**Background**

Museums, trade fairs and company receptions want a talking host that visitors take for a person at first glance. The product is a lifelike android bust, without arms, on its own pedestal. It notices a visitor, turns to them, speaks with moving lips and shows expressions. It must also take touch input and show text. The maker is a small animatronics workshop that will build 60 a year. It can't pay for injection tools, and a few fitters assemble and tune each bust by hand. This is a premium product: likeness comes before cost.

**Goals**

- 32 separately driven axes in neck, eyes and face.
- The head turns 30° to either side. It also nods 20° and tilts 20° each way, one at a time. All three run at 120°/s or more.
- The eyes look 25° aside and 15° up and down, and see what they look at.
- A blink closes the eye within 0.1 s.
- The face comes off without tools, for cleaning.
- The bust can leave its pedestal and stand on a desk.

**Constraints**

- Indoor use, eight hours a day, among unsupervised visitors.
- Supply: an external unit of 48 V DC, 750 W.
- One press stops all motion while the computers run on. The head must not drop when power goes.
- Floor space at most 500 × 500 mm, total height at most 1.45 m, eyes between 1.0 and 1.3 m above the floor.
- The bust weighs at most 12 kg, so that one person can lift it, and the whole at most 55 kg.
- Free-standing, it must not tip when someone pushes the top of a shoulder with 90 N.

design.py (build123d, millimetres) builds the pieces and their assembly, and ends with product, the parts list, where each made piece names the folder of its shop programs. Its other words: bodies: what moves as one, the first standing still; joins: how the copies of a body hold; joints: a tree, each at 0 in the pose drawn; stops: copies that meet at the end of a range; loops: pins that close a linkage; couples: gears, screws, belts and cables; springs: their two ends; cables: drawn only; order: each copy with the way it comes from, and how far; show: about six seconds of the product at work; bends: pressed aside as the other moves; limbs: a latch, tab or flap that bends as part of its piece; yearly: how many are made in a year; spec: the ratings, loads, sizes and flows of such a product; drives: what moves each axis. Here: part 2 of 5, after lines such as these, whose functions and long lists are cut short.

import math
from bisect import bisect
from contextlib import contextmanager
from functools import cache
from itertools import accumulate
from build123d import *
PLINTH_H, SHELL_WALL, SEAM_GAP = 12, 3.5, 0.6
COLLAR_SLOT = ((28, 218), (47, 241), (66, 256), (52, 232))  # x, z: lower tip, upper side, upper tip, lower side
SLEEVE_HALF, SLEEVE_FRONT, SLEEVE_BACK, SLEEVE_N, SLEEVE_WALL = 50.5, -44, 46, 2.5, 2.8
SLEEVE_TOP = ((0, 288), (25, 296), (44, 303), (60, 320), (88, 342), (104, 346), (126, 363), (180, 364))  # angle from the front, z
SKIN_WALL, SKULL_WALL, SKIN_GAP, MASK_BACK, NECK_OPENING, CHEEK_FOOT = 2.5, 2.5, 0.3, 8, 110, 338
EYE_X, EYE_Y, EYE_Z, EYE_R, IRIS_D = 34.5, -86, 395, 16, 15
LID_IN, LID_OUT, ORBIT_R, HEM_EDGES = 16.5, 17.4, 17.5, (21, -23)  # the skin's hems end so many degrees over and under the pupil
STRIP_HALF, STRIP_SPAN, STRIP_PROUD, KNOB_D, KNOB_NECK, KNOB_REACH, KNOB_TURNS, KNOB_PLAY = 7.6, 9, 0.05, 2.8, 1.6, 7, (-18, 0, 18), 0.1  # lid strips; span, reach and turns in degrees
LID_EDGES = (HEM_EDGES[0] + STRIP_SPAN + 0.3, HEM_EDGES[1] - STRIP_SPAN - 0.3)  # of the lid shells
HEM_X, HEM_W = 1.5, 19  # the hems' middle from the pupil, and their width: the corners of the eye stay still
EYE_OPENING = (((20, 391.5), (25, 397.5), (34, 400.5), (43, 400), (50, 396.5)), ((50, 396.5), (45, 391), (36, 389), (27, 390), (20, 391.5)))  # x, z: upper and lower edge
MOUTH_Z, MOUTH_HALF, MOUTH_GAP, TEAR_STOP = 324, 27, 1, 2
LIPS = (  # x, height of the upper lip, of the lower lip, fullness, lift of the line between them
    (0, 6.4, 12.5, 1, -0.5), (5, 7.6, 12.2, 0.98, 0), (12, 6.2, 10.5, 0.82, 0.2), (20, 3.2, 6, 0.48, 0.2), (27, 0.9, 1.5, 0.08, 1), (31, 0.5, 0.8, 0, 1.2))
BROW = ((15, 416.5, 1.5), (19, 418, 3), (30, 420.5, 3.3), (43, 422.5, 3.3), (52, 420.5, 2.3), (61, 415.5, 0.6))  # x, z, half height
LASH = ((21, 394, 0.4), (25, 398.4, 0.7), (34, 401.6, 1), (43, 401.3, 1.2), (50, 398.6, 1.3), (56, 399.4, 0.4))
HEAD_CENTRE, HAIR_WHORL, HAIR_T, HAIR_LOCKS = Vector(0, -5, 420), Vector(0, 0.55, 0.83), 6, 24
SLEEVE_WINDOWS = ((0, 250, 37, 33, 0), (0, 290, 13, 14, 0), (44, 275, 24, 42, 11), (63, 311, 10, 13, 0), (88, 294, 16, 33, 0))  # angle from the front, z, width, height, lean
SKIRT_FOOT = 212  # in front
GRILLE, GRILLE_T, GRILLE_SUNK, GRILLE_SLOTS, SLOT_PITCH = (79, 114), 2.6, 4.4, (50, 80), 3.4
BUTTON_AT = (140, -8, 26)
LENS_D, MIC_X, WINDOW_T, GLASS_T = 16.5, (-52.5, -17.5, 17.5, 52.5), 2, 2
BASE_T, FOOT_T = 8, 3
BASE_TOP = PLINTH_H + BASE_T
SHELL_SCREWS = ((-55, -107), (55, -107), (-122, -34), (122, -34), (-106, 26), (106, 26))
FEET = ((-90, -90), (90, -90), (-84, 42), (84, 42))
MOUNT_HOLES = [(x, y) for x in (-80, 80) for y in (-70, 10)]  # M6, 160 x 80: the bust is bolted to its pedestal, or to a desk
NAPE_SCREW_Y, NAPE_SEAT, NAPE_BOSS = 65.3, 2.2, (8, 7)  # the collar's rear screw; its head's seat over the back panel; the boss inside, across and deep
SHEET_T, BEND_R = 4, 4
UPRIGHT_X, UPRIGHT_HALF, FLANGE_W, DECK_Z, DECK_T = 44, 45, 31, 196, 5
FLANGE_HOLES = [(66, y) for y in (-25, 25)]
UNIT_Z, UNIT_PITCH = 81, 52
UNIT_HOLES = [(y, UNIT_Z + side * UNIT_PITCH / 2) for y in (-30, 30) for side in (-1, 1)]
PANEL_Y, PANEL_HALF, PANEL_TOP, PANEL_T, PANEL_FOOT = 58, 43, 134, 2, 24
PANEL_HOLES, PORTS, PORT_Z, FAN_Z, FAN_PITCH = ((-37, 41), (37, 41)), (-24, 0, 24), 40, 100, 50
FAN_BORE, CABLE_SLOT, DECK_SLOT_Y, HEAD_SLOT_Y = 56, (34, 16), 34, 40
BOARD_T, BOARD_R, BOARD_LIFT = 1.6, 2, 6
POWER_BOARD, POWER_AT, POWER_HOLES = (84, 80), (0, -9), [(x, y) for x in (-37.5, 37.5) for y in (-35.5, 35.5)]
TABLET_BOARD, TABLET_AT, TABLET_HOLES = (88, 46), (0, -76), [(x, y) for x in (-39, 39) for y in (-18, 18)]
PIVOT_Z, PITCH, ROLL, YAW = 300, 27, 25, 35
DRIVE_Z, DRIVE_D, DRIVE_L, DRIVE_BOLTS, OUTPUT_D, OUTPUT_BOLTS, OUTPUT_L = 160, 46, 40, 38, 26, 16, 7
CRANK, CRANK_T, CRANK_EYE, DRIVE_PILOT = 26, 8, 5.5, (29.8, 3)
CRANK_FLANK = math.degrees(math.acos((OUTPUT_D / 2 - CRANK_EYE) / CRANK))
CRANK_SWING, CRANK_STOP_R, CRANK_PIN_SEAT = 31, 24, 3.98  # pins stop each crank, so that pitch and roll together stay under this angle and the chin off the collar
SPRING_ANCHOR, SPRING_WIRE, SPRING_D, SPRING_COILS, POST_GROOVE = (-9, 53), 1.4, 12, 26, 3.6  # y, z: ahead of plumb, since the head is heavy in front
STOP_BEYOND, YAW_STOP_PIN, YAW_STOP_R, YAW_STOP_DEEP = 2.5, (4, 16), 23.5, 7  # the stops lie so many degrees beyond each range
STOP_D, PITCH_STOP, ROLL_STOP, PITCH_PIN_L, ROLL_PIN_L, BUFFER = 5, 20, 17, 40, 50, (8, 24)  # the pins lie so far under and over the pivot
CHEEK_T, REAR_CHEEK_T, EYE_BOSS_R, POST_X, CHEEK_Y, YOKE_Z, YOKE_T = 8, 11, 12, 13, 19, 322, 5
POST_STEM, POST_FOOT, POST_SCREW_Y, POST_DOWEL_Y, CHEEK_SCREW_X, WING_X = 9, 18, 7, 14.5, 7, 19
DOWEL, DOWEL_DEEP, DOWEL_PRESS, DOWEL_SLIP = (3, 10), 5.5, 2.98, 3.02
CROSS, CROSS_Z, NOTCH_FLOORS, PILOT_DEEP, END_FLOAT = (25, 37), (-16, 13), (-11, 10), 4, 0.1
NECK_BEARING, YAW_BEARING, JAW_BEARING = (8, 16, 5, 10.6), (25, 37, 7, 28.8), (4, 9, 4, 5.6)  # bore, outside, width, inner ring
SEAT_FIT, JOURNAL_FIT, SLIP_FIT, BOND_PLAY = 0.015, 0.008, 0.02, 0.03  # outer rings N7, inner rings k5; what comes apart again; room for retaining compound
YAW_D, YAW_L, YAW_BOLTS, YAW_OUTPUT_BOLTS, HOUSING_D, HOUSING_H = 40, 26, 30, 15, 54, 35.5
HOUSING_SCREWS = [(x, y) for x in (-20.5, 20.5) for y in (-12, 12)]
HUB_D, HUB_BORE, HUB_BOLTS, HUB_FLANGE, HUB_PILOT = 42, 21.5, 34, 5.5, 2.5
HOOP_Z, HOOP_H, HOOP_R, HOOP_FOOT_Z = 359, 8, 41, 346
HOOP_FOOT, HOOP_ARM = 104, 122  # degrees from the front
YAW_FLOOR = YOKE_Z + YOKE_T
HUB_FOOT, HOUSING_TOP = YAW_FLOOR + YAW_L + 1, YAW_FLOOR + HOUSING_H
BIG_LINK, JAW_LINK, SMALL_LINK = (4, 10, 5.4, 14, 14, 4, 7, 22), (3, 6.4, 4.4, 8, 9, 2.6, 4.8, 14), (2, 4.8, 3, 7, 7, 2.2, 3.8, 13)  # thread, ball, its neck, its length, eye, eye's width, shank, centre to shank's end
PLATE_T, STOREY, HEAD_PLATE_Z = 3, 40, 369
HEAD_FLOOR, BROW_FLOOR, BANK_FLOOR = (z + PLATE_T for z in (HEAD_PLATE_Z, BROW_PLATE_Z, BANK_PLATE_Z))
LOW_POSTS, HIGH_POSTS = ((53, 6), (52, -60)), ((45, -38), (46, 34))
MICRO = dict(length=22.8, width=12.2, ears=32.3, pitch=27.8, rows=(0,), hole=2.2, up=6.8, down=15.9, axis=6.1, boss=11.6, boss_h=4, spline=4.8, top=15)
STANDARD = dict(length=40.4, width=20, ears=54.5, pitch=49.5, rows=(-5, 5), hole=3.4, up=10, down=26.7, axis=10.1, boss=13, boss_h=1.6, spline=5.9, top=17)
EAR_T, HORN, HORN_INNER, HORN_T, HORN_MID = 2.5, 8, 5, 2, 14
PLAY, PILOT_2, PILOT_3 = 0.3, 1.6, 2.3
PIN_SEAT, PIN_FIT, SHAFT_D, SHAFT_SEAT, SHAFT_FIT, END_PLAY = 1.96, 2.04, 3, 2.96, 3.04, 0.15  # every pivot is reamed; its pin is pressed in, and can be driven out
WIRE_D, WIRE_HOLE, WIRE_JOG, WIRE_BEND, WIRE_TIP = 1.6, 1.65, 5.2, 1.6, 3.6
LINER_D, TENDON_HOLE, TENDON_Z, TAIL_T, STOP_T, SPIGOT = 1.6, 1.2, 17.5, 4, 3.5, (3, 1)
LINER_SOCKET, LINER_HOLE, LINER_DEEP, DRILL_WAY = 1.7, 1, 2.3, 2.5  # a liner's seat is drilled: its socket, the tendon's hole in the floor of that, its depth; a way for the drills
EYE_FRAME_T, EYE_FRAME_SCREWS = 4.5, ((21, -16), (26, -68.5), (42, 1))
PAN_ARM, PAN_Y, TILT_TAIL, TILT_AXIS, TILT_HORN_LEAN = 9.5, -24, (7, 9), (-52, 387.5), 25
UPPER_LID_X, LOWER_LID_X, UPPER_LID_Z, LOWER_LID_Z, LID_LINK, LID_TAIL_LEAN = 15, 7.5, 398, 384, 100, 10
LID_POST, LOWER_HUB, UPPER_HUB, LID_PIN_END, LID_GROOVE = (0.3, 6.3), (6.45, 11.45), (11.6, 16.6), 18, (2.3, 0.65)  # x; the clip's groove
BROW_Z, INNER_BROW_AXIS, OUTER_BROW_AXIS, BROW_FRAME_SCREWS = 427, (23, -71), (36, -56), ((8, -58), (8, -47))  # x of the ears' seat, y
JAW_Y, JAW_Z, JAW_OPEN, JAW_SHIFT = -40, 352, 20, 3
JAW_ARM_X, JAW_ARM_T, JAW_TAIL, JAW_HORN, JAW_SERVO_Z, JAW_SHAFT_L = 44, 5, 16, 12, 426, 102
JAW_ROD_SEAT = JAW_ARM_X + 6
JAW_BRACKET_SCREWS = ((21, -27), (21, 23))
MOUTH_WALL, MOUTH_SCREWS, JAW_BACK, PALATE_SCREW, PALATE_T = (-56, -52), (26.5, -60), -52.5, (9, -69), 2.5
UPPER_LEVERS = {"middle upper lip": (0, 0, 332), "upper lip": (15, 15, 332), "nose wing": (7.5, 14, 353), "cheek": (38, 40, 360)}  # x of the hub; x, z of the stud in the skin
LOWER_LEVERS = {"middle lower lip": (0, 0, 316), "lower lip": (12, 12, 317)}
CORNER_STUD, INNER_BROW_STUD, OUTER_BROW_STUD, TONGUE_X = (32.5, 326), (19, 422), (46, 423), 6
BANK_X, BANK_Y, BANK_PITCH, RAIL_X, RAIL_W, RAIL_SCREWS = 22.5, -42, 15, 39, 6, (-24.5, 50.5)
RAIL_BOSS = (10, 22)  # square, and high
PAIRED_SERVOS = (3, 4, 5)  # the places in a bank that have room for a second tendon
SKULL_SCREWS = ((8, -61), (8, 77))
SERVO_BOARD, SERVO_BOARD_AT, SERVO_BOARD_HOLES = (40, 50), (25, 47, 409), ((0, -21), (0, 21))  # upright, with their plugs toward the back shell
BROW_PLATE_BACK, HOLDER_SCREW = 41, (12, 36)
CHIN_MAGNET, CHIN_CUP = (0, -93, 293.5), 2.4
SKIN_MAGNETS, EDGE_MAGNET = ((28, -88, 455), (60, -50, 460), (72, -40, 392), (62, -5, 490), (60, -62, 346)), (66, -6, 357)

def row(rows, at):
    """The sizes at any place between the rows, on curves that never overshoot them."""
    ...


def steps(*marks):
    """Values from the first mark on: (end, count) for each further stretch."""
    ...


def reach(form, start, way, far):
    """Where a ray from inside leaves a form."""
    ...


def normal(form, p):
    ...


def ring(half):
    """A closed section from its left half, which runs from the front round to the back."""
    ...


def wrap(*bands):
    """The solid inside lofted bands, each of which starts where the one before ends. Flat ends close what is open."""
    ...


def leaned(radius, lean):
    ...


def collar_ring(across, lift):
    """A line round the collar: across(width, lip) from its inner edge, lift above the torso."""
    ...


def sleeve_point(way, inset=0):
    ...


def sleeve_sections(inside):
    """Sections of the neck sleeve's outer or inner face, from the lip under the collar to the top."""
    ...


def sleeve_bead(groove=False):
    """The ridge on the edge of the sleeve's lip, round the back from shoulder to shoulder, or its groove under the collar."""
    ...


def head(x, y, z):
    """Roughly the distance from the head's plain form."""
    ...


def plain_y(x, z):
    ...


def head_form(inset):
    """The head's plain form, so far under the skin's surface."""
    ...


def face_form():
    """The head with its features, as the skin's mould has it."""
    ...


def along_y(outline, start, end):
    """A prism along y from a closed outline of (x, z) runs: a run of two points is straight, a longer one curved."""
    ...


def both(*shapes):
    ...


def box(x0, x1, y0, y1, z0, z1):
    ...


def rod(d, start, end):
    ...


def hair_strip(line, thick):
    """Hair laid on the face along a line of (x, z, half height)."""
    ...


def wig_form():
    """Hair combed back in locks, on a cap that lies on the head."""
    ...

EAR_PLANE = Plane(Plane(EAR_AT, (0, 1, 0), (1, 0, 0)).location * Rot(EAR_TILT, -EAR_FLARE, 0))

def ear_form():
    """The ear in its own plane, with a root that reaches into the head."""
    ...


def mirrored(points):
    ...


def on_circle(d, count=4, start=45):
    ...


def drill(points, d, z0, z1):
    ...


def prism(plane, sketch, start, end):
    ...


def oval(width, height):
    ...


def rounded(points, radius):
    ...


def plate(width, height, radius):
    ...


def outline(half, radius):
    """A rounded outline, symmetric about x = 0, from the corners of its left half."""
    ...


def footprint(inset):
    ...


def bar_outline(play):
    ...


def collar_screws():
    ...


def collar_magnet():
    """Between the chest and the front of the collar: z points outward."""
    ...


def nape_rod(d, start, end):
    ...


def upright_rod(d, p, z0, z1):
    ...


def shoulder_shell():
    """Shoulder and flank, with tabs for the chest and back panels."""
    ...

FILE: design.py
def make_left_shell():
    with BuildPart() as shell:
        add(shoulder_shell())
        add([rod(d, Vector(BUTTON_AT) + Vector(x0, 0, 0), Vector(BUTTON_AT) + Vector(9, 0, 0)) for d, x0 in ((8.2, -9), (10.6, -1))], mode=Mode.SUBTRACT)
    return shell.part


def make_right_shell():
    return mirror(shoulder_shell(), Plane.YZ)


def make_collar():
    """Lies on the shells and holds the sleeve's lip down."""
    profile = ((0, 0, 2.3), (0, -0.5, 3.6), (0, 0.5, 4.8), (0, 2.5, 5.2), (0.35, 0, 5.2), (0.55, 0, 5), (0.75, 0, 4.5), (1, -1.8, 3.5), (1, -0.4, 2), (1, 0, 0.1))  # share of the width, and more; height
    top = [collar_ring(lambda width, lip: width * share + more, lift) for share, more, lift in profile]
    sole = [top[-1], *(collar_ring(lambda width, lip: width + (lip + 0.5 - width) * share, 0.1) for share in (0.25, 0.5, 0.75, 1))]
    rebate = [*(collar_ring(lambda width, lip: (lip + 0.5) * share, 2.3) for share in (1, 0.67, 0.33)), top[0]]
    with BuildPart() as collar:
        add(wrap(top, sole, [sole[-1], rebate[0]], rebate))
        add(sleeve_bead(groove=True), mode=Mode.SUBTRACT)
        add(both(along_y([COLLAR_SLOT[:3], (*COLLAR_SLOT[2:], COLLAR_SLOT[0])], -100, -8)), mode=Mode.SUBTRACT)
        add([upright_rod(9, p, -3, 2.6) for p in collar_screws()])
        add([*(upright_rod(d, p, z, 9) for p in collar_screws() for d, z in ((6, 0), (3.2, -3))), prism(collar_magnet(), oval(5.1, 5.1), -1, 1)], mode=Mode.SUBTRACT)
        add([nape_rod(3.2, -1, 9), nape_rod(6, NAPE_SEAT, 9)], mode=Mode.SUBTRACT)
    return collar.part


def sleeve_windows():
    """Bevelled plugs, one for each window of the sleeve."""
    plugs = []
    for angle, z, width, height, lean in SLEEVE_WINDOWS:
        way = Vector(math.sin(math.radians(angle)), -math.cos(math.radians(angle)))
        plane = Plane(sleeve_point(way) + Vector(0, 0, z), (-way.Y, way.X, 0), way)
        plug = Solid.make_loft([plane.offset(out) * (Rot(Z=lean) * oval(width + more, height + more).outer_wire()) for out, more in ((-11, -6), (20, 11))], ruled=True)
        plugs += both(plug) if angle else [plug]
    return plugs


def sleeve_lining():
    """The sleeve's inner face from the top down, round the skirt that enters the shells' opening, and out under the lip."""
    sections = sleeve_sections(1)
    inner = [ring(section) for section in sections]
    hem = [ring([Vector(p.X, p.Y, SKIRT_FOOT + (p.Z - sections[3][0].Z) / 4) - Vector(p.X, p.Y).normalized() * inset for p in sections[3]]) for inset in (2.2, 0.6)]
    return [inner[:3:-1], [inner[4], hem[0]], hem, [hem[1], inner[3]], inner[3::-1]]


def make_neck_sleeve():
    """Shore A 10, held by its bead under the collar and on its hoop: it stretches by a fifth at a full nod. Its bead"""
    outer, lining = [ring(section) for section in sleeve_sections(0)], sleeve_lining()
    with BuildPart() as sleeve:
        add(wrap(outer, [outer[-1], lining[0][0]], *lining, [lining[-1][-1], outer[0]]))
        add(sleeve_bead())
        add(sleeve_windows(), mode=Mode.SUBTRACT)
    return sleeve.part


def make_grille():
    with BuildPart() as grille:
        with BuildSketch():
            Ellipse(GRILLE[0] / 2, GRILLE[1] / 2)
        extrude(amount=GRILLE_T)
        with BuildSketch(Plane.XY.offset(GRILLE_T)):
            Ellipse(GRILLE_SLOTS[0] / 2 + 2, GRILLE_SLOTS[1] / 2 + 2)
        extrude(amount=-0.6, mode=Mode.SUBTRACT)
        with BuildSketch():
            for y in (SLOT_PITCH * k for k in range(-11, 12)):
                with Locations((0, y)):
                    SlotOverall(GRILLE_SLOTS[0] * math.sqrt(1 - (2 * y / GRILLE_SLOTS[1]) ** 2), 1.6)
        extrude(amount=GRILLE_T, mode=Mode.SUBTRACT)
    return grille.part


def make_camera_bar_window():
    with BuildPart() as window:
        add(prism(Plane.XY, bar_outline(0), 0, WINDOW_T))
        drill([(0, 0)], LENS_D + 0.2, 0, WINDOW_T)
        drill([(x, 0) for x in MIC_X], 1.6, 0, WINDOW_T)
    return window.part


LENS_BORE, LENS_RING_H = 12.5, 3


def make_lens_ring():
    with BuildPart() as lens_ring:
        with BuildSketch():
            Circle(LENS_D / 2)
            Circle(LENS_BORE / 2, mode=Mode.SUBTRACT)
        extrude(amount=LENS_RING_H)
        chamfer(lens_ring.edges().group_by(Axis.Z)[-1].sort_by(SortBy.RADIUS)[-1], 0.5)
    return lens_ring.part


def make_plinth():
    with BuildPart() as plinth:
        add(prism(Plane.XY, footprint(4), 1, PLINTH_H))
        add(prism(Plane.XY, footprint(26), 0, PLINTH_H), mode=Mode.SUBTRACT)
        drill(SHELL_SCREWS, 4.5, 0, PLINTH_H)
        drill(SHELL_SCREWS, 8, 0, PLINTH_H - 3)
        drill(FEET, 12.6, 0, FOOT_T)
    return plinth.part


# ================================================================ frame
def shifted(points, by):
    return [(x + by[0], y + by[1]) for x, y in points]


BOARD_POSTS = shifted(POWER_HOLES, POWER_AT) + shifted(TABLET_HOLES, TABLET_AT)
BASE_TAPS, BASE_HOLES = {6: MOUNT_HOLES, 4: PANEL_HOLES, 3: BOARD_POSTS}, [*SHELL_SCREWS, *mirrored(FLANGE_HOLES)]


def make_base_plate():
    with BuildPart() as base:
        add(prism(Plane.XY, footprint(SHELL_WALL + 1.2), 0, BASE_T))
        drill(BASE_HOLES, 4.5, 0, BASE_T)
        for d, points in BASE_TAPS.items():
            drill(points, d, 0, BASE_T)
        with BuildSketch():  # air comes in from below
            with Locations(*mirrored([(x, -22) for x in (86, 102)])):
                SlotOverall(44, 8, rotation=90)
        extrude(amount=BASE_T, mode=Mode.SUBTRACT)
    return base.part


def folded(points, thickness):
    """The section of a bent sheet, from the corners of its middle line."""
    ways = [(Vector(b) - Vector(a)).normalized() for a, b in zip(points, points[1:])]
    ways = [ways[0], *((a + b) for a, b in zip(ways, ways[1:])), ways[-1]]
    left, right = ([Vector(p) + Vector(-w.Y, w.X) * side * thickness / 2 for p, w in zip(points, ways)] for side in (1, -1))
    face = Face(Wire.make_polygon(left + right[::-1]))
    for k in range(1, len(points) - 1):
        turns_left = (Vector(points[k]) - Vector(points[k - 1])).cross(Vector(points[k + 1]) - Vector(points[k])).Z > 0
        for corner, radius in zip((left[k], right[k]), (BEND_R, BEND_R + thickness)[::1 if turns_left else -1]):
            face = face.fillet_2d(radius, [face.vertices().sort_by_distance(corner)[0]])
    return face


UPRIGHT_BORES = [(0, DRIVE_Z, DRIVE_PILOT[0] + 0.2), (0, UNIT_Z, 24), *((y, DRIVE_Z + z, 3.4) for y, z in on_circle(DRIVE_BOLTS)), *((y, z, 4.5) for y, z in UNIT_HOLES)]  # y, z, diameter
UPRIGHT_TAPS = mirrored([SPRING_ANCHOR])  # one for each side of the frame
CRANK_STOP = CRANK_FLANK + CRANK_SWING - math.degrees(math.acos((OUTPUT_D + YAW_STOP_PIN[0]) / 2 / CRANK_STOP_R))  # degrees from each arm to the pin that its flank meets
CRANK_STOPS = [(y, DRIVE_Z + z) for y, z in (leaned(CRANK_STOP_R, lean) for lean in (90 - CRANK_STOP, 180 + CRANK_STOP))]
PANEL_BORES = [(0, FAN_Z, FAN_BORE), *((x, PORT_Z, 16.2) for x in PORTS), *((x, FAN_Z + z, 4.5) for x in (-FAN_PITCH / 2, FAN_PITCH / 2) for z in (-FAN_PITCH / 2, FAN_PITCH / 2))]  # x, z, diameter


def make_upright():
    """A channel that carries the neck deck, one neck actuator, and the computer or the converters."""
    web, tip, low, high = UPRIGHT_X + SHEET_T / 2, UPRIGHT_X + FLANGE_W, BASE_TOP + SHEET_T / 2, DECK_Z - SHEET_T / 2
    with BuildPart() as upright:
        add(prism(Plane.XZ, folded([(tip, low), (web, low), (web, high), (tip, high)], SHEET_T), -UPRIGHT_HALF, UPRIGHT_HALF))
        add([rod(d, (UPRIGHT_X, y, z), (UPRIGHT_X + SHEET_T, y, z)) for y, z, d in (*UPRIGHT_BORES, *((y, z, 4) for y, z in UPRIGHT_TAPS), *((y, z, CRANK_PIN_SEAT) for y, z in mirrored(CRANK_STOPS)))], mode=Mode.SUBTRACT)
        drill(FLANGE_HOLES, 4, BASE_TOP, DECK_Z)
    return upright.part


def make_port_panel():
    wall, foot = PANEL_Y - PANEL_T / 2, BASE_TOP + PANEL_T / 2
    with BuildPart() as panel:
        add(prism(Plane.YZ, folded([(PANEL_Y - PANEL_FOOT, foot), (wall, foot), (wall, PANEL_TOP)], PANEL_T), -PANEL_HALF, PANEL_HALF))
        add([rod(d, (x, PANEL_Y - PANEL_T, z), (x, PANEL_Y, z)) for x, z, d in PANEL_BORES], mode=Mode.SUBTRACT)
        drill(PANEL_HOLES, 4.5, BASE_TOP, BASE_TOP + PANEL_T)
    return panel.part


POST_SCREWS = mirrored([(POST_X + CHEEK_T / 2, y) for y in (-POST_SCREW_Y, POST_SCREW_Y)])
POST_DOWELS = mirrored([(POST_X + CHEEK_T / 2, y) for y in (-POST_DOWEL_Y, POST_DOWEL_Y)])


def make_neck_deck():
    """The push rods rise through the two notches, the head's cables through the slot between them."""
    edge = UPRIGHT_X + FLANGE_W
    with BuildPart() as deck:
        add(prism(Plane.XY, outline([(edge, -UPRIGHT_HALF), (edge, UPRIGHT_HALF), (39, UPRIGHT_HALF), (39, 10), (21.5, 10), (21.5, UPRIGHT_HALF + 3)], 3), 0, DECK_T))
        drill(POST_DOWELS, DOWEL_SLIP, 0, DECK_T)
        drill(POST_SCREWS + mirrored(FLANGE_HOLES), 4.5, 0, DECK_T)
        with BuildSketch():
            with Locations((0, DECK_SLOT_Y)):
                SlotOverall(*CABLE_SLOT)
        extrude(amount=DECK_T, mode=Mode.SUBTRACT)
    return deck.part


def bare_board(size, holes, d):
    with BuildPart() as board:
        with BuildSketch():
            RectangleRounded(*size, BOARD_R)
            with Locations(*holes):
                Circle(d / 2, mode=Mode.SUBTRACT)
        extrude(amount=BOARD_T)
    return board.part


def make_power_board():
    return bare_board(POWER_BOARD, POWER_HOLES, 3.2)


def make_servo_board():
    return bare_board(SERVO_BOARD, SERVO_BOARD_HOLES, 3.2)


# ================================================================ neck
POST_L, CHEEK_L, TAP_DEPTH, WING_TAP, SINK_D = PIVOT_Z - DECK_Z - DECK_T, YOKE_Z - PIVOT_Z, 9, 8, 7
JOURNAL_L, TRUNNION_HEAD, TRUNNION_BORE, CROSS_TAP = POST_X + CHEEK_T + END_FLOAT - CROSS[0] / 2 + PILOT_DEEP, (10.5, 1.5), 4.3, 8
ROD_SEAT = CRANK - CHEEK_Y  # of the push rods' threads, from the rear cheek's inner face


def seat_tool(thick=CHEEK_T):
    """A 688 seat in the top face, with a shoulder for the outer ring and a lead-in."""
    _, outside, width, _ = NECK_BEARING
    r = (outside - SEAT_FIT) / 2
    return turned([(0, 0), (r - 1, 0), (r - 1, CHEEK_T - width), (r, CHEEK_T - width), (r, thick - 0.3), (r + 0.3, thick), (0, thick)])


def turned(profile):
    """A solid of revolution about z from (radius, z)."""
    return Solid.revolve(Face(Wire.make_polygon([(r, 0, z) for r, z in profile])), 360, Axis.Z)


def make_neck_post():
    with BuildPart() as post:
        with BuildSketch() as side:
            Polygon((-POST_STEM, 0), (-POST_STEM, -40), (-POST_FOOT, 16 - POST_L), (-POST_FOOT, -POST_L), (POST_FOOT, -POST_L), (POST_FOOT, 16 - POST_L), (POST_STEM, -40), (POST_STEM, 0), align=None)
            Circle(EYE_BOSS_R)
            fillet(side.vertices().filter_by(lambda v: 1 - POST_L < v.Y < -1), 6)
        extrude(amount=CHEEK_T)
        holes = [rod(d, (x, -POST_L, CHEEK_T / 2), (x, deep - POST_L, CHEEK_T / 2)) for d, x, deep in ((4, POST_SCREW_Y, TAP_DEPTH + 3), (DOWEL_PRESS, POST_DOWEL_Y, DOWEL_DEEP + 1))]
        add([seat_tool(), rod(STOP_D + BOND_PLAY, (0, -PITCH_STOP, 0), (0, -PITCH_STOP, CHEEK_T)), *both(*holes)], mode=Mode.SUBTRACT)
    return post.part


def yoke_cheek(wings):
    thick = REAR_CHEEK_T if wings else CHEEK_T
    with BuildPart() as cheek:
        with BuildSketch() as side:
            Circle(EYE_BOSS_R)
            Rectangle(2 * EYE_BOSS_R, CHEEK_L, align=(Align.CENTER, Align.MIN))
            if wings:
                Rectangle(2 * WING_X, 10)
                fillet(side.vertices().filter_by(lambda v: abs(abs(v.Y) - 5) < 0.01 and abs(v.X) < WING_X - 1), 4.5)
        extrude(amount=thick)
        holes = [rod(3, (x, CHEEK_L, CHEEK_T / 2), (x, CHEEK_L - TAP_DEPTH - 1, CHEEK_T / 2)) for x in (-CHEEK_SCREW_X, CHEEK_SCREW_X)]
        holes += both(rod(4, (WING_X, 0, ROD_SEAT), (WING_X - WING_TAP, 0, ROD_SEAT))) if wings else []
        add([seat_tool(thick), rod(STOP_D + BOND_PLAY, (0, ROLL_STOP, 0), (0, ROLL_STOP, thick)), *holes], mode=Mode.SUBTRACT)
    return cheek.part


def make_front_cheek():
    return yoke_cheek(False)


def make_rear_cheek():
    """Its wings carry the push rods' balls, out of the open jaw's way."""
    return yoke_cheek(True)


def notch_half(pin_r, span, depth):
    """Half the width of a notch, so far from the axis, whose 45 degree flanks meet a stop's buffer just beyond its range."""
    across, along = leaned(pin_r, span + STOP_BEYOND)
    return across + BUFFER[0] / 2 ** 0.5 + abs(depth) - along


def make_neck_cross():
    """The pitch stop works in the notch underneath, 20 off its axis, and the roll stop in the one on top, 17 off."""
    with BuildPart() as cross:
        with BuildSketch(Plane.XY.offset(CROSS_Z[0])):
            Rectangle(*CROSS)
        extrude(amount=CROSS_Z[1] - CROSS_Z[0])
        for plane, stop, face, floor in zip((Plane.YZ, Plane.XZ), ((PITCH_STOP, PITCH), (ROLL_STOP, ROLL)), CROSS_Z, NOTCH_FLOORS):
            with BuildSketch(plane):
                Polygon(*((side * notch_half(*stop, z), z) for side, z in ((1, floor), (1, face), (-1, face), (-1, floor))), align=None)
            extrude(amount=CROSS[1], both=True, mode=Mode.SUBTRACT)
        r = NECK_BEARING[0] / 2
        for way, half in ((Vector(1, 0, 0), CROSS[0] / 2), (Vector(0, 1, 0), CROSS[1] / 2)):
            seat = turned([(0, 0), (r + 0.3, 0), (r, -0.3), (r, -PILOT_DEEP), (2, -PILOT_DEEP), (2, -min(PILOT_DEEP + CROSS_TAP + 1, half)), (0, -min(PILOT_DEEP + CROSS_TAP + 1, half))])
            add([seat.moved(Plane(way * side * half, z_dir=way * side).location) for side in (1, -1)], mode=Mode.SUBTRACT)
    return cross.part


def make_trunnion():
    """A flanged sleeve that slips through a bearing into its seat in the cross, where one screw holds it."""
    r, bore, (head_d, head_t) = (NECK_BEARING[0] - SLIP_FIT) / 2, TRUNNION_BORE / 2, TRUNNION_HEAD
    with BuildPart() as trunnion:
        add(turned([(bore, -JOURNAL_L), (r - 0.4, -JOURNAL_L), (r, 0.4 - JOURNAL_L), (r, 0), (head_d / 2, 0), (head_d / 2, head_t), (bore, head_t)]))
    return trunnion.part


CRANK_BOLTS, CRANK_DOWELS, CRANK_PINS = on_circle(OUTPUT_BOLTS, 4, 45), on_circle(OUTPUT_BOLTS, 2, 0), ((CRANK, 0), (0, CRANK))


def make_crank():
    """Two equal arms, one for the push rod and one for the balance spring, so that it serves on both sides."""
    hub, eye, flank = OUTPUT_D / 2, CRANK_EYE, CRANK_FLANK
    on_eye, on_hub = lambda k, angle: Vector(CRANK_PINS[k]) + Vector(eye, 0).rotate(Axis.Z, angle), lambda angle: Vector(hub, 0).rotate(Axis.Z, angle)
    with BuildPart() as crank:
        with BuildSketch():
            with BuildLine():
                first = ThreePointArc(on_eye(0, -flank), on_eye(0, 0), on_eye(0, 45))
                second = ThreePointArc(on_eye(1, 45), on_eye(1, 90), on_eye(1, 90 + flank))
                heel = ThreePointArc(on_hub(90 + flank), on_hub(225), on_hub(-flank))
                for before, after in ((first, second), (second, heel), (heel, first)):
                    Line(before @ 1, after @ 0)
            make_face()
        extrude(amount=CRANK_T)
        drill(CRANK_BOLTS, 3.4, 0, CRANK_T)
        drill(CRANK_DOWELS, DOWEL_PRESS, 0, CRANK_T)
        drill(CRANK_PINS, 4, 0, CRANK_T)
    return crank.part


CHEEK_SCREWS = mirrored([(CHEEK_SCREW_X, side * (CHEEK_Y + CHEEK_T / 2)) for side in (1, -1)])


def make_yoke_plate():
    with BuildPart() as yoke:
        with BuildSketch():
            Circle(30)
        extrude(amount=YOKE_T)
        drill(on_circle(YAW_BOLTS) + HOUSING_SCREWS, 3.4, 0, YOKE_T)
        with Locations(*[(x, y, YOKE_T) for x, y in CHEEK_SCREWS]):
            CounterSinkHole(1.7, SINK_D / 2, counter_sink_angle=90)
    return yoke.part


HOUSING_BORE, HOUSING_WEB, LEAD_SLOT, LEAD_Z = YAW_D + SLIP_FIT, 34, (10, 12), 7


def around(angle):
    """The way out from the neck's axis, so many degrees from the front toward the left."""
    return Vector(math.sin(math.radians(angle)), -math.cos(math.radians(angle)))


def make_yaw_housing():
    """Its bore centres the yaw actuator under the 6805 that steadies the head. The actuator's leads leave through a slot that is open to the rim."""
    r, bore, seat, floor = HOUSING_D / 2, HOUSING_BORE / 2, (YAW_BEARING[1] - SEAT_FIT) / 2, HOUSING_H - YAW_BEARING[2]
    with BuildPart() as housing:
        add(turned([(bore + 0.5, 0), (r, 0), (r, HOUSING_H - 0.5), (r - 0.5, HOUSING_H), (seat + 0.4, HOUSING_H), (seat, HOUSING_H - 0.4), (seat, floor),
                    (HOUSING_WEB / 2, floor), (HOUSING_WEB / 2, floor - 2), (bore, floor - 2), (bore, 0.5)]))
        drill(HOUSING_SCREWS, 3, 0, TAP_DEPTH + 1)
        drill([(0, YAW_STOP_R)], YAW_STOP_PIN[0] + BOND_PLAY, HOUSING_H - YAW_STOP_DEEP - 1.5, HOUSING_H)
        add(box(-LEAD_SLOT[0] / 2, LEAD_SLOT[0] / 2, 0, r + 1, 0, LEAD_SLOT[1]), mode=Mode.SUBTRACT)
        add(both(rod(3, *(around(HOOP_FOOT) * out + Vector(0, 0, HOOP_FOOT_Z - YAW_FLOOR) for out in (bore - 1, r + 1)))), mode=Mode.SUBTRACT)
    return housing.part


def make_sleeve_hoop():
    """Carries the sleeve's top edge round the nape, so that it leans with the head and never leaves the skull."""
    wedge = lambda a, b, z0, z1: prism(Plane.XY, Face(Wire.make_polygon([(0, 0, 0), *(around(t) * 99 for t in (a, (a + b) / 2, b))])), z0, z1)
    low, high, r, way = HOOP_Z - HOOP_H / 2, HOOP_Z + HOOP_H / 2, HOUSING_D / 2, around(HOOP_ARM)
    edge = Face(ring([sleeve_point(around(a), SLEEVE_WALL + 0.15) for a in steps(0, (180, 24))]))
    arm = Face(Wire.make_polygon([(r + 1, HOOP_FOOT_Z - 5), (r + 5, HOOP_FOOT_Z - 5), (HOOP_R + 4, low), (HOOP_R + 4, high), (HOOP_R, high), (r + 1, HOOP_FOOT_Z + 5)]))
    with BuildPart() as hoop:
        add(prism(Plane.XY, edge, low, high) & wedge(HOOP_ARM - 3, 363 - HOOP_ARM, low, high))
        drill([(0, 0)], 2 * HOOP_R, low, high)
        add(both(prism(Plane((0, 0, 0), way, way.cross(Vector(0, 0, 1))), arm, -2, 2), tube(2 * r + 6, 2 * r, HOOP_FOOT_Z - 5, HOOP_FOOT_Z + 5) & wedge(HOOP_FOOT - 10, HOOP_ARM + 6, 0, 400)))
        add(both(rod(3.4, *(around(HOOP_FOOT) * out + Vector(0, 0, HOOP_FOOT_Z) for out in (r - 1, r + 4)))), mode=Mode.SUBTRACT)
    return hoop.part


HUB_SHOULDER, HUB_TOP, HUB_FLOOR, HUB_NECK = HOUSING_TOP - HUB_FOOT + 0.3, HEAD_PLATE_Z - HUB_FOOT, 5, 28.5  # the foot seats on the actuator; the shoulder stays clear of the bearing

def make_yaw_hub():
    r = (YAW_BEARING[0] + JOURNAL_FIT) / 2
    with BuildPart() as hub:
        add(turned([(0, 0), (r - 0.5, 0), (r, 0.5), (r, HUB_SHOULDER), (HUB_NECK / 2, HUB_SHOULDER), (HUB_NECK / 2, HUB_TOP - HUB_FLANGE), (HUB_D / 2, HUB_TOP - HUB_FLANGE), (HUB_D / 2, HUB_TOP),
                    (r, HUB_TOP), (r, HUB_TOP + HUB_PILOT - 0.5), (r - 0.5, HUB_TOP + HUB_PILOT), (HUB_BORE / 2, HUB_TOP + HUB_PILOT), (HUB_BORE / 2, HUB_FLOOR), (0, HUB_FLOOR)]))
        drill(on_circle(YAW_OUTPUT_BOLTS, start=0), 3.4, 0, HUB_FLOOR)
        drill(on_circle(HUB_BOLTS), 4, HUB_TOP - HUB_FLANGE, HUB_TOP)
    return hub.part


# ================================================================ the head's outside
def neck_opening(top):
    """Round, so that the head turns clear of the sleeve."""
    return rod(NECK_OPENING, (0, 0, 270), (0, 0, top))


def throat(clear_to=None):
    """The room that the sleeve takes out of the chin as the jaw opens: up to its top edge, or to a height."""
    room = Solid.extrude(Face(ring([sleeve_point(around(a), -1) + Vector(0, 0, 255) for a in steps(0, (180, 16))])), (0, 0, (clear_to or 330) - 255))
    if not clear_to:
        edge = [(sleeve_point(around(a)).X, z + 2) for a, z in SLEEVE_TOP[1:4]]
        corners = [(0, SLEEVE_TOP[0][1] + 8), *edge, (60, edge[-1][1]), (60, 250)]
        room &= prism(Plane.XZ, Face(Wire.make_polygon([*corners, *((-x, z) for x, z in corners[:0:-1])])), -60, 60)
    return room.rotate(Axis((0, JAW_Y, JAW_Z), (1, 0, 0)), -JAW_OPEN)


@cache
def seat_y(x, z):
    """The face of the skin's socket for a lever's stud."""
    def inside(x, z):
        y = plain_y(x, z)
        return y - SKIN_WALL / normal(head, (x, y, z)).Y
    return round(2 * (max(inside(x + dx, z + dz) for dx, dz in on_circle(SOCKET_BOSS, 16)) + SOCKET_L + 0.4)) / 2


SOCKET_D, SOCKET_L, SOCKET_BOSS, STUD_D, BARB_D, STUD_L = 7, 3.5, 8, 2.4, 3.6, 2.8
STUDS = [*(lever[1:] for lever in (*UPPER_LEVERS.values(), *LOWER_LEVERS.values())), CORNER_STUD, INNER_BROW_STUD, OUTER_BROW_STUD]
STUDS = sorted(set(mirrored(STUDS)))


def stud_place(x, z):
    return Plane((x, seat_y(abs(x), z), z), z_dir=(0, -1, 0)).location


def barb():
    """A lever's stud, and the room for it in its socket."""
    r, wide = STUD_D / 2, BARB_D / 2
    return turned([(0, -1), (r, -1), (r, 1.3), (wide, 1.6), (wide, 2.1), (1, STUD_L), (0, STUD_L)])


def make_skin_socket():
    """Shore A 60, bonded by its closed end to a flat of the soft skin. Its neck stretches by half over the barb and holds about 15 N, 0.4 MPa in the bond"""
    with BuildPart() as socket:
        Cylinder(SOCKET_D / 2, SOCKET_L, align=(Align.CENTER, Align.CENTER, Align.MIN))
        add(barb(), mode=Mode.SUBTRACT)
    return socket.part


@cache
def magnet_plane(near):
    """The gap between skin and skull, where their magnets meet: z points outward."""
    p = reach(head, HEAD_CENTRE, (Vector(near) - HEAD_CENTRE).normalized(), 170)
    return Plane(p - normal(head, p) * (SKIN_WALL + 0.15), z_dir=normal(head, p))


def magnet_planes(places=SKIN_MAGNETS):
    return [magnet_plane(p) for p in mirrored(places)]


def skin_openings():
    """Eyes and mouth. The mouth's slit ends round, so that it doesn't tear on."""
    line = [(x, MOUTH_Z + row(LIPS, abs(x))[3]) for x in steps(-MOUTH_HALF, (MOUTH_HALF, 12))]
    upper, lower = ([(x, z + side * MOUTH_GAP / 2) for x, z in line] for side in (1, -1))
    slit = along_y([upper, [upper[-1], lower[-1]], lower[::-1], [lower[0], upper[0]]], -125, -80)
    return [*both(along_y(EYE_OPENING, -125, EYE_Y)), slit.fuse(*(rod(TEAR_STOP, (x, -125, z), (x, -80, z)) for x, z in (line[0], line[-1])))]


def orbit():
    """The room for an eye and its lid shells. Between their edges it is narrower: there the skin's lids turn in as hems, behind which the lid strips are bonded."""
    edges = [(0, 0), *((-30 * math.cos(a), 30 * math.sin(a)) for a in map(math.radians, (HEM_EDGES[0] - 0.2, HEM_EDGES[1] + 0.2)))]
    hems = prism(Plane.YZ, Face(Wire.make_polygon(edges)), HEM_X - HEM_W / 2, HEM_X + HEM_W / 2).cut(Solid.make_sphere(LID_IN, Plane.YZ))
    return Solid.make_sphere(ORBIT_R, Plane.YZ.rotated((90, 0, 0))).cut(hems).moved(Pos(EYE_X, EYE_Y, EYE_Z))


@cache
def skin_room():
    """What the skin leaves free inside: the plain form with orbits and magnet pockets, less the flat bosses for the sockets."""
    room = head_form(SKIN_WALL).cut(*(rod(SOCKET_BOSS, (x, seat_y(x, z) - SOCKET_L, z), (x, -125, z)) for x, z in STUDS))
    return room.fuse(*both(orbit()), *(prism(plane, oval(5, 5), -1, 1) for plane in (*magnet_planes([*SKIN_MAGNETS, EDGE_MAGNET]), magnet_plane(CHIN_MAGNET))))


def behind_mask():
    return box(-110, 110, MASK_BACK, 130, 260, 560).fuse(neck_opening(362), throat(325))


@cache
def make_face_skin():
    """Shore 00-30 silicone, cast in the closed mould. Under the chin it ends where the open jaw clears the sleeve"""
    with BuildPart() as skin:
        add(face_form())
        add(behind_mask(), mode=Mode.SUBTRACT)
        add(skin_room(), mode=Mode.SUBTRACT)
        add(skin_openings(), mode=Mode.SUBTRACT)
    return skin.part


def ear_bed():
    """The head, as the ear's root meets it."""
    return head_form(-0.1).transform_shape(EAR_PLANE.forward_transform)


@cache
def make_left_ear():
    with BuildPart() as ear:
        add(ear_form())
        add(ear_bed(), mode=Mode.SUBTRACT)
    return ear.part


def make_right_ear():
    return mirror(make_left_ear(), Plane.YZ)


def make_wig():
    with BuildPart() as wig:
        add(wig_form())
        add(both(ear_form().moved(EAR_PLANE.location)), mode=Mode.SUBTRACT)
    return wig.part


@cache
def make_left_eyebrow():
    return hair_strip(BROW, 0.7)


def make_right_eyebrow():
    return mirror(make_left_eyebrow(), Plane.YZ)


@cache
def make_left_lashes():
    return hair_strip(LASH, 1.2)


def make_right_lashes():
    return mirror(make_left_lashes(), Plane.YZ)


# ================================================================ skull and head plates
SKULL_OUT = SKIN_WALL + SKIN_GAP


def skull_screw_holes(x, y):
    return both(rod(3.4, (x, y, BANK_FLOOR - 1), (x, y, BANK_FLOOR + 6)), rod(7, (x, y, BANK_FLOOR + 5), (x, y, 550)))


HEAD_PLATE_EDGE = [(22, -78), (46, -70), (57, -66), (57, -55), (48, -53), (48, -4), (58, -1), (58, 12), (44, 38), (20, 60)]


def skull_pads(*limits):
    """Where a shell butts against the head plate's edge, so that a push doesn't load the tab that it hangs on."""
    edge = prism(Plane.XY, Face(outline(HEAD_PLATE_EDGE, 2.5).outer_wire().offset_2d(PLAY)), HEAD_PLATE_Z - 5, HEAD_FLOOR + 5)
    return both(box(*limits, HEAD_PLATE_Z - 3, HEAD_FLOOR).cut(edge))


def make_face_shell():
    """Forehead, temples, cheeks and the bridge of the nose. It laps inside the back shell."""
    (x, y), (_, cheek_x, cheek_z) = SKULL_SCREWS[0], UPPER_LEVERS["cheek"]
    with BuildPart() as shell:
        add(head_form(SKULL_OUT))
        add([box(-110, 110, MASK_BACK + 6, 130, 260, 560), box(-110, 110, -130, 130, 260, 367).cut(*both(box(22, 110, -130, -33, CHEEK_FOOT, 368)))], mode=Mode.SUBTRACT)
        add(head_form(SKULL_OUT + SKULL_WALL).cut(box(-14, 14, -120, y + 5, BANK_FLOOR, BANK_FLOOR + 5), *skull_pads(49, 80, -110, -61)), mode=Mode.SUBTRACT)
        window = rounded([(14, 377), (55, 377), (55, 434), (6.5, 434), (6.5, 413), (14, 405)], 3)
        add(both(prism(Plane.XZ, window, 55, 125), prism(Plane.XZ, Pos(cheek_x, cheek_z + 3) * plate(15, 20, 7), 60, 125)), mode=Mode.SUBTRACT)
        add([*skull_screw_holes(x, y), *(prism(plane, oval(5.1, 5.1), -1, 1) for plane in magnet_planes())], mode=Mode.SUBTRACT)
    return shell.part


def make_back_shell():
    """Under each ear a tongue reaches forward inside the skin, and holds its edge."""
    x, y = SKULL_SCREWS[1]
    with BuildPart() as shell:
        add(head_form(0).cut(box(-110, 110, -130, MASK_BACK + 0.5, 260, 560)))
        add(head_form(SKULL_WALL).cut(box(-14, 14, y - 4.5, 120, BANK_FLOOR, BANK_FLOOR + 5), *skull_pads(22, 36, 42, 110), box(-110, 110, MASK_BACK, MASK_BACK + 5, 300, 366.5)), mode=Mode.SUBTRACT)
        add(head_form(SKULL_OUT) & box(-110, 110, -15, MASK_BACK + 1, CHEEK_FOOT, 366.5))
        add(head_form(SKULL_OUT + SKULL_WALL) & box(-110, 110, -16, MASK_BACK + 6, 300, 367), mode=Mode.SUBTRACT)
        add([neck_opening(367.5), *skull_screw_holes(x, y), *(prism(plane, oval(5.1, 5.1), -1, 1) for plane in magnet_planes([EDGE_MAGNET]))], mode=Mode.SUBTRACT)
    return shell.part


def servo_plane(seat, axis, short_end):
    """A servo's place: the point of its output's axis that lies in its ears' seat, that axis, and the way to the case's short end."""
    return Plane(seat, short_end, axis)


def ear_holes(plane, size=MICRO):
    middle = size["axis"] - size["length"] / 2
    return [plane.from_local_coords((middle + side * size["pitch"] / 2, y, 0)) for side in (1, -1) for y in size["rows"]]


def case_window(plane, depth, size=MICRO, open_to=0):
    """open_to: the side, in the servo's plane, from which it slides in with its lead on."""
    return prism(plane, Pos(size["axis"] - size["length"] / 2, 10 * open_to) * Face.make_rect(size["length"] + 0.5, size["width"] + 0.5 + 20 * abs(open_to)), -depth, 0.01)


def servo_wall(plane, floor, thick=5, size=MICRO, open_to=0):
    """A wall from the floor up, with the window for a servo's case, and the pilot holes for its screws."""
    ends = [plane.from_local_coords((size["axis"] - size["length"] / 2 + side * (size["ears"] / 2 + 0.6), y, z)) for side in (1, -1) for y in (-size["width"] / 2 - 2, size["width"] / 2 + 2) for z in (0, -thick)]
    x, y, z = zip(*(tuple(p) for p in ends))
    lying = abs(plane.x_dir.Z) < 0.5
    wall = box(min(x), max(x), min(y), max(y), floor, max(z) - 3 * lying)
    pilots = [rod(PILOT_2 if size is MICRO else PILOT_3, p, p - plane.z_dir * thick) for p in ear_holes(plane, size)]
    return wall, [case_window(plane, size["down"] + 0.3, size, open_to), *pilots]


def pan_servo(side=1):
    return servo_plane((side * EYE_X, PAN_Y, HEAD_FLOOR + EYE_FRAME_T), (0, 0, 1), (0, -1, 0))


def tilt_servo(side=1):
    return servo_plane((side * (EYE_X - HORN_MID), *TILT_AXIS), (side, 0, 0), (0, -1, 0))


def lid_servo(x, z, side=1):
    return servo_plane((side * (x + HORN_MID), EYE_Y + LID_LINK, z), (-side, 0, 0), (0, -1, 0))


def lid_horn(z):
    """From a lid servo's axis to the hole of its horn, one link's length from the lid's tail."""
    to_tail = Vector(0, -LID_LINK, EYE_Z - z) + Vector(0, *leaned(HORN, LID_TAIL_LEAN))
    swing = math.acos((HORN ** 2 + to_tail.length ** 2 - LID_LINK ** 2) / (2 * HORN * to_tail.length))
    return to_tail.normalized().rotate(Axis.X, -math.degrees(swing)) * HORN


def brow_servo(outer, side=1):
    x, y = OUTER_BROW_AXIS if outer else INNER_BROW_AXIS
    return servo_plane((side * x, y, BROW_Z), (side if outer else -side, 0, 0), (0, 0, -1))


def bank_servo(k, side=1):
    return servo_plane((side * BANK_X, BANK_Y + k * BANK_PITCH, BANK_FLOOR), (0, 0, 1), (side, 0, 0))


JAW_SERVO = servo_plane((JAW_ROD_SEAT - STANDARD["top"], JAW_Y + JAW_TAIL + JAW_HORN, JAW_SERVO_Z), (1, 0, 0), (0, -1, 0))
BANK = [bank_servo(k, side) for side in (1, -1) for k in range(8)]
SERVO_BOARDS = {side: Plane((side * SERVO_BOARD_AT[0], *SERVO_BOARD_AT[1:]), (-1, 0, 0), (0, 1, 0)) for side in (1, -1)}
HEAD_PLATE_TAPS = {3: mirrored([*LOW_POSTS, *EYE_FRAME_SCREWS, MOUTH_SCREWS])}
BROW_PLATE_TAPS = {3: mirrored([*HIGH_POSTS, *BROW_FRAME_SCREWS, HOLDER_SCREW]) + list(JAW_BRACKET_SCREWS)}
BANK_PLATE_TAPS = {2: [(p.X, p.Y) for plane in BANK for p in ear_holes(plane)], 3: mirrored([*SKULL_SCREWS, *((RAIL_X, y) for y in RAIL_SCREWS)])}


def head_plate(half, taps, holes, windows, slots=()):
    with BuildPart() as deck:
        add(prism(Plane.XY, outline(half, 2.5), 0, PLATE_T))
        for d, points in (*taps.items(), *holes.items()):
            drill(points, d, 0, PLATE_T)
        add([prism(Plane.XY, face, 0, PLATE_T) for face in (*slots, *(Pos(x, y) * plate(width, length, radius) for x, y, width, length, radius in windows))], mode=Mode.SUBTRACT)
    return deck.part


def make_head_plate():
    """Bolted to the yaw hub. The wire liners and the jaw's rod pass its waist, and the yaw stop's pin runs in its curved slot."""
    middle, half = PAN_Y + MICRO["length"] / 2 - MICRO["axis"], YAW + STOP_BEYOND - math.degrees(0.5 / YAW_STOP_R)
    with BuildSketch() as slots:
        SlotArc(Edge.make_circle(YAW_STOP_R, start_angle=90 - half, end_angle=90 + half), YAW_STOP_PIN[0] + 1)
        with Locations((0, HEAD_SLOT_Y)):
            SlotOverall(*CABLE_SLOT)
    return head_plate(HEAD_PLATE_EDGE, HEAD_PLATE_TAPS, {4.5: on_circle(HUB_BOLTS), YAW_BEARING[0] + 0.2: [(0, 0)]}, [(x, middle, 13.4, 24, 0.6) for x in (-EYE_X, EYE_X)], slots.sketch.faces())


def make_brow_plate():
    half = [(40, -67), (57, -67), (57, -55), (50, -53), (50, -33), (47, -31), (47, -4), (58, -1), (58, 28), (52, BROW_PLATE_BACK)]
    return head_plate(half, BROW_PLATE_TAPS, {3.4: mirrored(LOW_POSTS)}, [(-20, -10, 32, 44, 6), (0, 24, 24, 10, 4)])


def make_bank_plate():
    half = [(14, -66), (16, -54), (43, -54), (50, -42), (50, 38), (42, 62), (34, 73), (16, 74), (14, 82)]
    middle = BANK_X - MICRO["length"] / 2 + MICRO["axis"]
    return head_plate(half, BANK_PLATE_TAPS, {3.4: mirrored(HIGH_POSTS)}, [(x, BANK_Y + 3.5 * BANK_PITCH, 23.2, 7 * BANK_PITCH + 13.4, 0.5) for x in (-middle, middle)])


RAIL_SEATS = [BANK_PITCH * (k - 3.5) + 2 * HORN_INNER * second for k in range(8) for second in range(1 + (k in PAIRED_SERVOS))]  # y


def make_liner_rail():
    """The liners of one bank butt in it, in line with their clamps: one for each servo, and a second for those that pull both ways. Two bosses keep it upright against their push."""
    (boss, high), middle = RAIL_BOSS, BANK_Y - HORN_INNER + 3.5 * BANK_PITCH
    screws = [(0, y - middle) for y in RAIL_SCREWS]
    with BuildPart() as rail:
        with BuildSketch():
            Rectangle(RAIL_W, 7 * BANK_PITCH + 7)
        extrude(amount=TENDON_Z + 2.5)
        with BuildSketch():
            with Locations(*screws):
                Rectangle(boss, boss)
        extrude(amount=high)
        for y in RAIL_SEATS:
            add([cross_hole(LINER_HOLE, (y, TENDON_Z)), *both(cross_hole(LINER_SOCKET, (y, TENDON_Z), RAIL_W / 2 - LINER_DEEP, RAIL_W))], mode=Mode.SUBTRACT)
        drill(screws, 3.4, 0, high)
    return rail.part


def make_board_holder():
    """Stands the two servo boards up behind the brow plate, where a hand reaches every plug."""
    x, y, z = SERVO_BOARD_AT
    seats = [plane.from_local_coords(at) for plane in SERVO_BOARDS.values() for at in SERVO_BOARD_HOLES]
    with BuildPart() as holder:
        add([box(-x - 5, x + 5, HOLDER_SCREW[1] - 4.5, y - 2, BROW_FLOOR, BROW_FLOOR + 5), *both(box(x - 5, x + 5, BROW_PLATE_BACK + 0.2, y - 2, z - SERVO_BOARD[1] / 2, z + SERVO_BOARD[1] / 2))])
        add([rod(6.5, p, p - Vector(0, 3, 0)) for p in seats])
        add([rod(PILOT_3, p, p - Vector(0, 7, 0)) for p in seats], mode=Mode.SUBTRACT)
        drill(mirrored([HOLDER_SCREW]), 3.4, BROW_FLOOR, BROW_FLOOR + 5)
    return holder.part


# ================================================================ eyes: pieces about the eye's centre, x outward
def bar(points, width, x0, x1):
    """A flat bar from x0 to x1 with round ends, along points (y, z)."""
    links = [rod(width, (x0, *p), (x1, *p)) for p in points]
    for a, b in zip(points, points[1:]):
        way = Vector(0, *b) - Vector(0, *a)
        links.append(prism(Plane((Vector(0, *a) + Vector(0, *b)) / 2, way, (1, 0, 0)), Face.make_rect(way.length, width), x0, x1))
    return links


def cross_hole(d, at, x0=-70, x1=70):
    return rod(d, (x0, *at), (x1, *at))


def reamed(d, start, end):
    """A pivot's bore, with a lead-in at each end."""
    start, end, r = Vector(start), Vector(end), d / 2
    length = (end - start).length
    return turned([(0, -1), (r + 0.3, -1), (r + 0.3, 0), (r, 0.3), (r, length - 0.3), (r + 0.3, length), (r + 0.3, length + 1), (0, length + 1)]).moved(Plane(start, z_dir=end - start).location)


def cross_bore(d, at, x0, x1):
    return reamed(d, (x0, *at), (x1, *at))


IRIS_SEAT, PUPIL_D, CAMERA_D, POLE, CROSS_HUB = -12.6, 6, 8, 11, 2.2


@cache
def make_left_eyeball():
    with BuildPart() as eyeball:
        Sphere(EYE_R, rotation=(90, 0, 0))
        room = Solid.make_sphere(EYE_R - 1.5, Plane.XZ).cut(rod(IRIS_D + 2, (0, -17, 0), (0, -10, 0)), rod(5.6, (PAN_ARM, 0, -17), (PAN_ARM, 0, -SMALL_LINK[3] / 2)),
                                                            *(rod(5.6, (0, 0, side * (POLE + END_PLAY)), (0, 0, side * 17)) for side in (1, -1)))
        add([room, box(-20, 20, 3, 20, -20, 20)], mode=Mode.SUBTRACT)
        add([rod(IRIS_D + 0.1, (0, -17, 0), (0, IRIS_SEAT, 0)), rod(CAMERA_D + 0.1, (0, -17, 0), (0, 0, 0)), reamed(PIN_FIT, (0, 0, 0.1 - EYE_R), (0, 0, EYE_R - 0.1)),
             rod(PILOT_2, (PAN_ARM, 0, 0), (PAN_ARM, 0, -10)), rod(4.6, (PAN_ARM, 0, 0), (PAN_ARM, 0, 17)), box(PAN_ARM - 2.3, PAN_ARM + 2.3, 0, 4, 0, 17)], mode=Mode.SUBTRACT)
    return eyeball.part


def make_right_eyeball():
    return mirror(make_left_eyeball(), Plane.YZ)


def make_iris():
    with BuildPart() as iris:
        Sphere(EYE_R, rotation=(90, 0, 0))
        add(rod(IRIS_D, (0, -17, 0), (0, IRIS_SEAT, 0)), mode=Mode.INTERSECT)
        add(rod(PUPIL_D + 0.1, (0, -17, 0), (0, 0, 0)), mode=Mode.SUBTRACT)
    return iris.part


def make_eye_cross():
    """Tilts in the frame's fork, and carries the pins on which the eyeball pans."""
    with BuildPart() as cross:
        with BuildSketch():
            RectangleRounded(4, 5.4, 1)
        extrude(amount=POLE, both=True)
        add(bar([(1, 3), TILT_TAIL], 4.4, -HORN_T / 2, HORN_T / 2))
        add(cross_hole(5, (0, 0), -CROSS_HUB, CROSS_HUB))
        add([cross_bore(PIN_FIT, (0, 0), -CROSS_HUB, CROSS_HUB), cross_hole(WIRE_HOLE, TILT_TAIL), reamed(PIN_SEAT, (0, 0, -POLE), (0, 0, POLE))], mode=Mode.SUBTRACT)
    return cross.part


def sector(profile, angles):
    """A profile in front of the eye's centre, swept between two elevations."""
    return Solid.revolve(profile.rotate(Axis.X, -angles[1]), angles[1] - angles[0], Axis.X)


def strip_place(upper):
    """A lid strip about the eye's centre. As drawn, its front edge is level with the pupil and its knobs point up."""
    return Rot(-HEM_EDGES[0], 0, 0) if upper else Rot(-HEM_EDGES[1], 0, 0) * Rot(0, 180, 0)


def knob_plane(turn):
    """z points out of the eye through the middle of a knob, and y away from its strip."""
    way = lambda v: Vector(v).rotate(Axis.Z, turn).rotate(Axis.X, -STRIP_SPAN - KNOB_REACH)
    return Plane((0, 0, 0), way((1, 0, 0)), way((0, -1, 0)))


def knobs(play):
    """Round heads on narrow necks, as on a jigsaw piece: they carry a pull as well as a push."""
    with BuildSketch() as knob:
        Circle(KNOB_D / 2 + play)
        Rectangle(KNOB_NECK + 2 * play, KNOB_D, align=(Align.CENTER, Align.MAX))
    return [prism(knob_plane(turn), knob.face(), LID_IN - 1.5, LID_OUT + 1) for turn in KNOB_TURNS]


def make_lid_strip():
    """Shore A 80 silicone, bonded over 60 mm2 inside the edge of the skin's lid, for the 2 N of a blink. Its knobs lie in the lid shell's keyholes, so the shell pushes and pulls the skin.

    The gap to the eyeball is too narrow for it to slip under the shell, and the stretched lid holds it down; it lifts out with the skin.
    """
    corners = [(side * STRIP_HALF, y, 0) for side, y in ((1, -12), (1, -20), (-1, -20), (-1, -12))]
    with BuildPart() as strip:
        add([sector(Face(Wire.make_polygon(corners)), (0, STRIP_SPAN)), *knobs(0)])
        Sphere(LID_OUT + STRIP_PROUD, rotation=(0, 90, 0), mode=Mode.INTERSECT)
        Sphere(LID_IN, rotation=(0, 90, 0), mode=Mode.SUBTRACT)
    return strip.part


def eyelid(edges, bridge, hub, tail_x):
    """A band of a hollow ball between two elevations, joined to a hub and tail on the side of the nose. Its edge has keyholes for a lid strip."""
    end = lambda r, y: (math.sqrt(r * r - y * y), -y, 0)
    flip = lambda p: (-p[0], p[1], 0)
    arcs = [Edge.make_three_point_arc(flip(end(r, 4.5)), (0, -r, 0), end(r, 4.5)) for r in (LID_IN, LID_OUT)]
    shell = Face(Wire([*arcs, *(Edge.make_line(arcs[0] @ t, arcs[1] @ t) for t in (0, 1))]))
    x0, x1, tail_x = hub[0] - EYE_X, hub[1] - EYE_X, tail_x - EYE_X
    beam = Face(Wire.make_polygon([(x1 - 2.2, -2, 0), (x1, -2, 0), (x1, -4.2, 0), (-15, -4.2, 0), (-13, -7.5, 0), (x1 - 2.2, -7.5, 0)]))
    with BuildPart() as lid:
        add(sector(beam, bridge))
        Sphere(LID_IN + 0.05, rotation=(0, 90, 0), mode=Mode.SUBTRACT)
        add([sector(shell, edges), rod(6.4, (x0, 0, 0), (x1, 0, 0)), *bar([(0, 0), leaned(HORN, LID_TAIL_LEAN)], 4.2, tail_x - HORN_T / 2, tail_x + HORN_T / 2)])
        add([knob.moved(strip_place(edges[0] > 0)) for knob in knobs(KNOB_PLAY)], mode=Mode.SUBTRACT)
        add([cross_bore(SHAFT_FIT, (0, 0), x0, x1), cross_hole(WIRE_HOLE, leaned(HORN, LID_TAIL_LEAN), tail_x - 2, tail_x + 2)], mode=Mode.SUBTRACT)
    return lid.part


@cache
def make_left_upper_lid():
    return eyelid((LID_EDGES[0], 86), (32, 61), UPPER_HUB, UPPER_LID_X)


@cache
def make_left_lower_lid():
    return eyelid((-76, LID_EDGES[1]), (-72, -40), LOWER_HUB, LOWER_LID_X)


def make_right_upper_lid():
    return mirror(make_left_upper_lid(), Plane.YZ)


def make_right_lower_lid():
    return mirror(make_left_lower_lid(), Plane.YZ)


def make_lid_pin():
    """Pressed into the eye frame's post; a clip keeps the two lids on it."""
    r, (groove, wide), clip, end = SHAFT_D / 2, LID_GROOVE, UPPER_HUB[1] + 0.05, LID_PIN_END
    with BuildPart() as pin:
        add(turned([(0, LID_POST[0]), (r, LID_POST[0]), (r, clip), (groove / 2, clip), (groove / 2, clip + wide), (r, clip + wide), (r, end - 0.3), (r - 0.3, end), (0, end)]))
    return pin.part


TILT_HORN_AT = Vector(EYE_X, *TILT_AXIS) + Vector(0, *leaned(HORN, TILT_HORN_LEAN))
TILT_TAIL_AT = Vector(EYE_X, EYE_Y + TILT_TAIL[0], EYE_Z + TILT_TAIL[1])
TILT_LINK = (TILT_HORN_AT - TILT_TAIL_AT).length


def wire_link(length):
    """A hard-drawn push wire with a Z-bend at each end; the bends' middles lie at x = 0 and x = length. The longest buckles at 61 N; its servo stalls at 23."""
    jog = WIRE_JOG / 2
    with BuildPart() as link:
        with BuildLine() as path:
            FilletPolyline((-WIRE_TIP, jog), (0, jog), (0, -jog), (length, -jog), (length, jog), (length + WIRE_TIP, jog), radius=WIRE_BEND)
        with BuildSketch(Plane((-WIRE_TIP, jog, 0), z_dir=(1, 0, 0))):
            Circle(WIRE_D / 2)
        sweep(path=path.line)
    return link.part


def make_lid_link():
    return wire_link(LID_LINK)


def make_tilt_link():
    return wire_link(TILT_LINK)
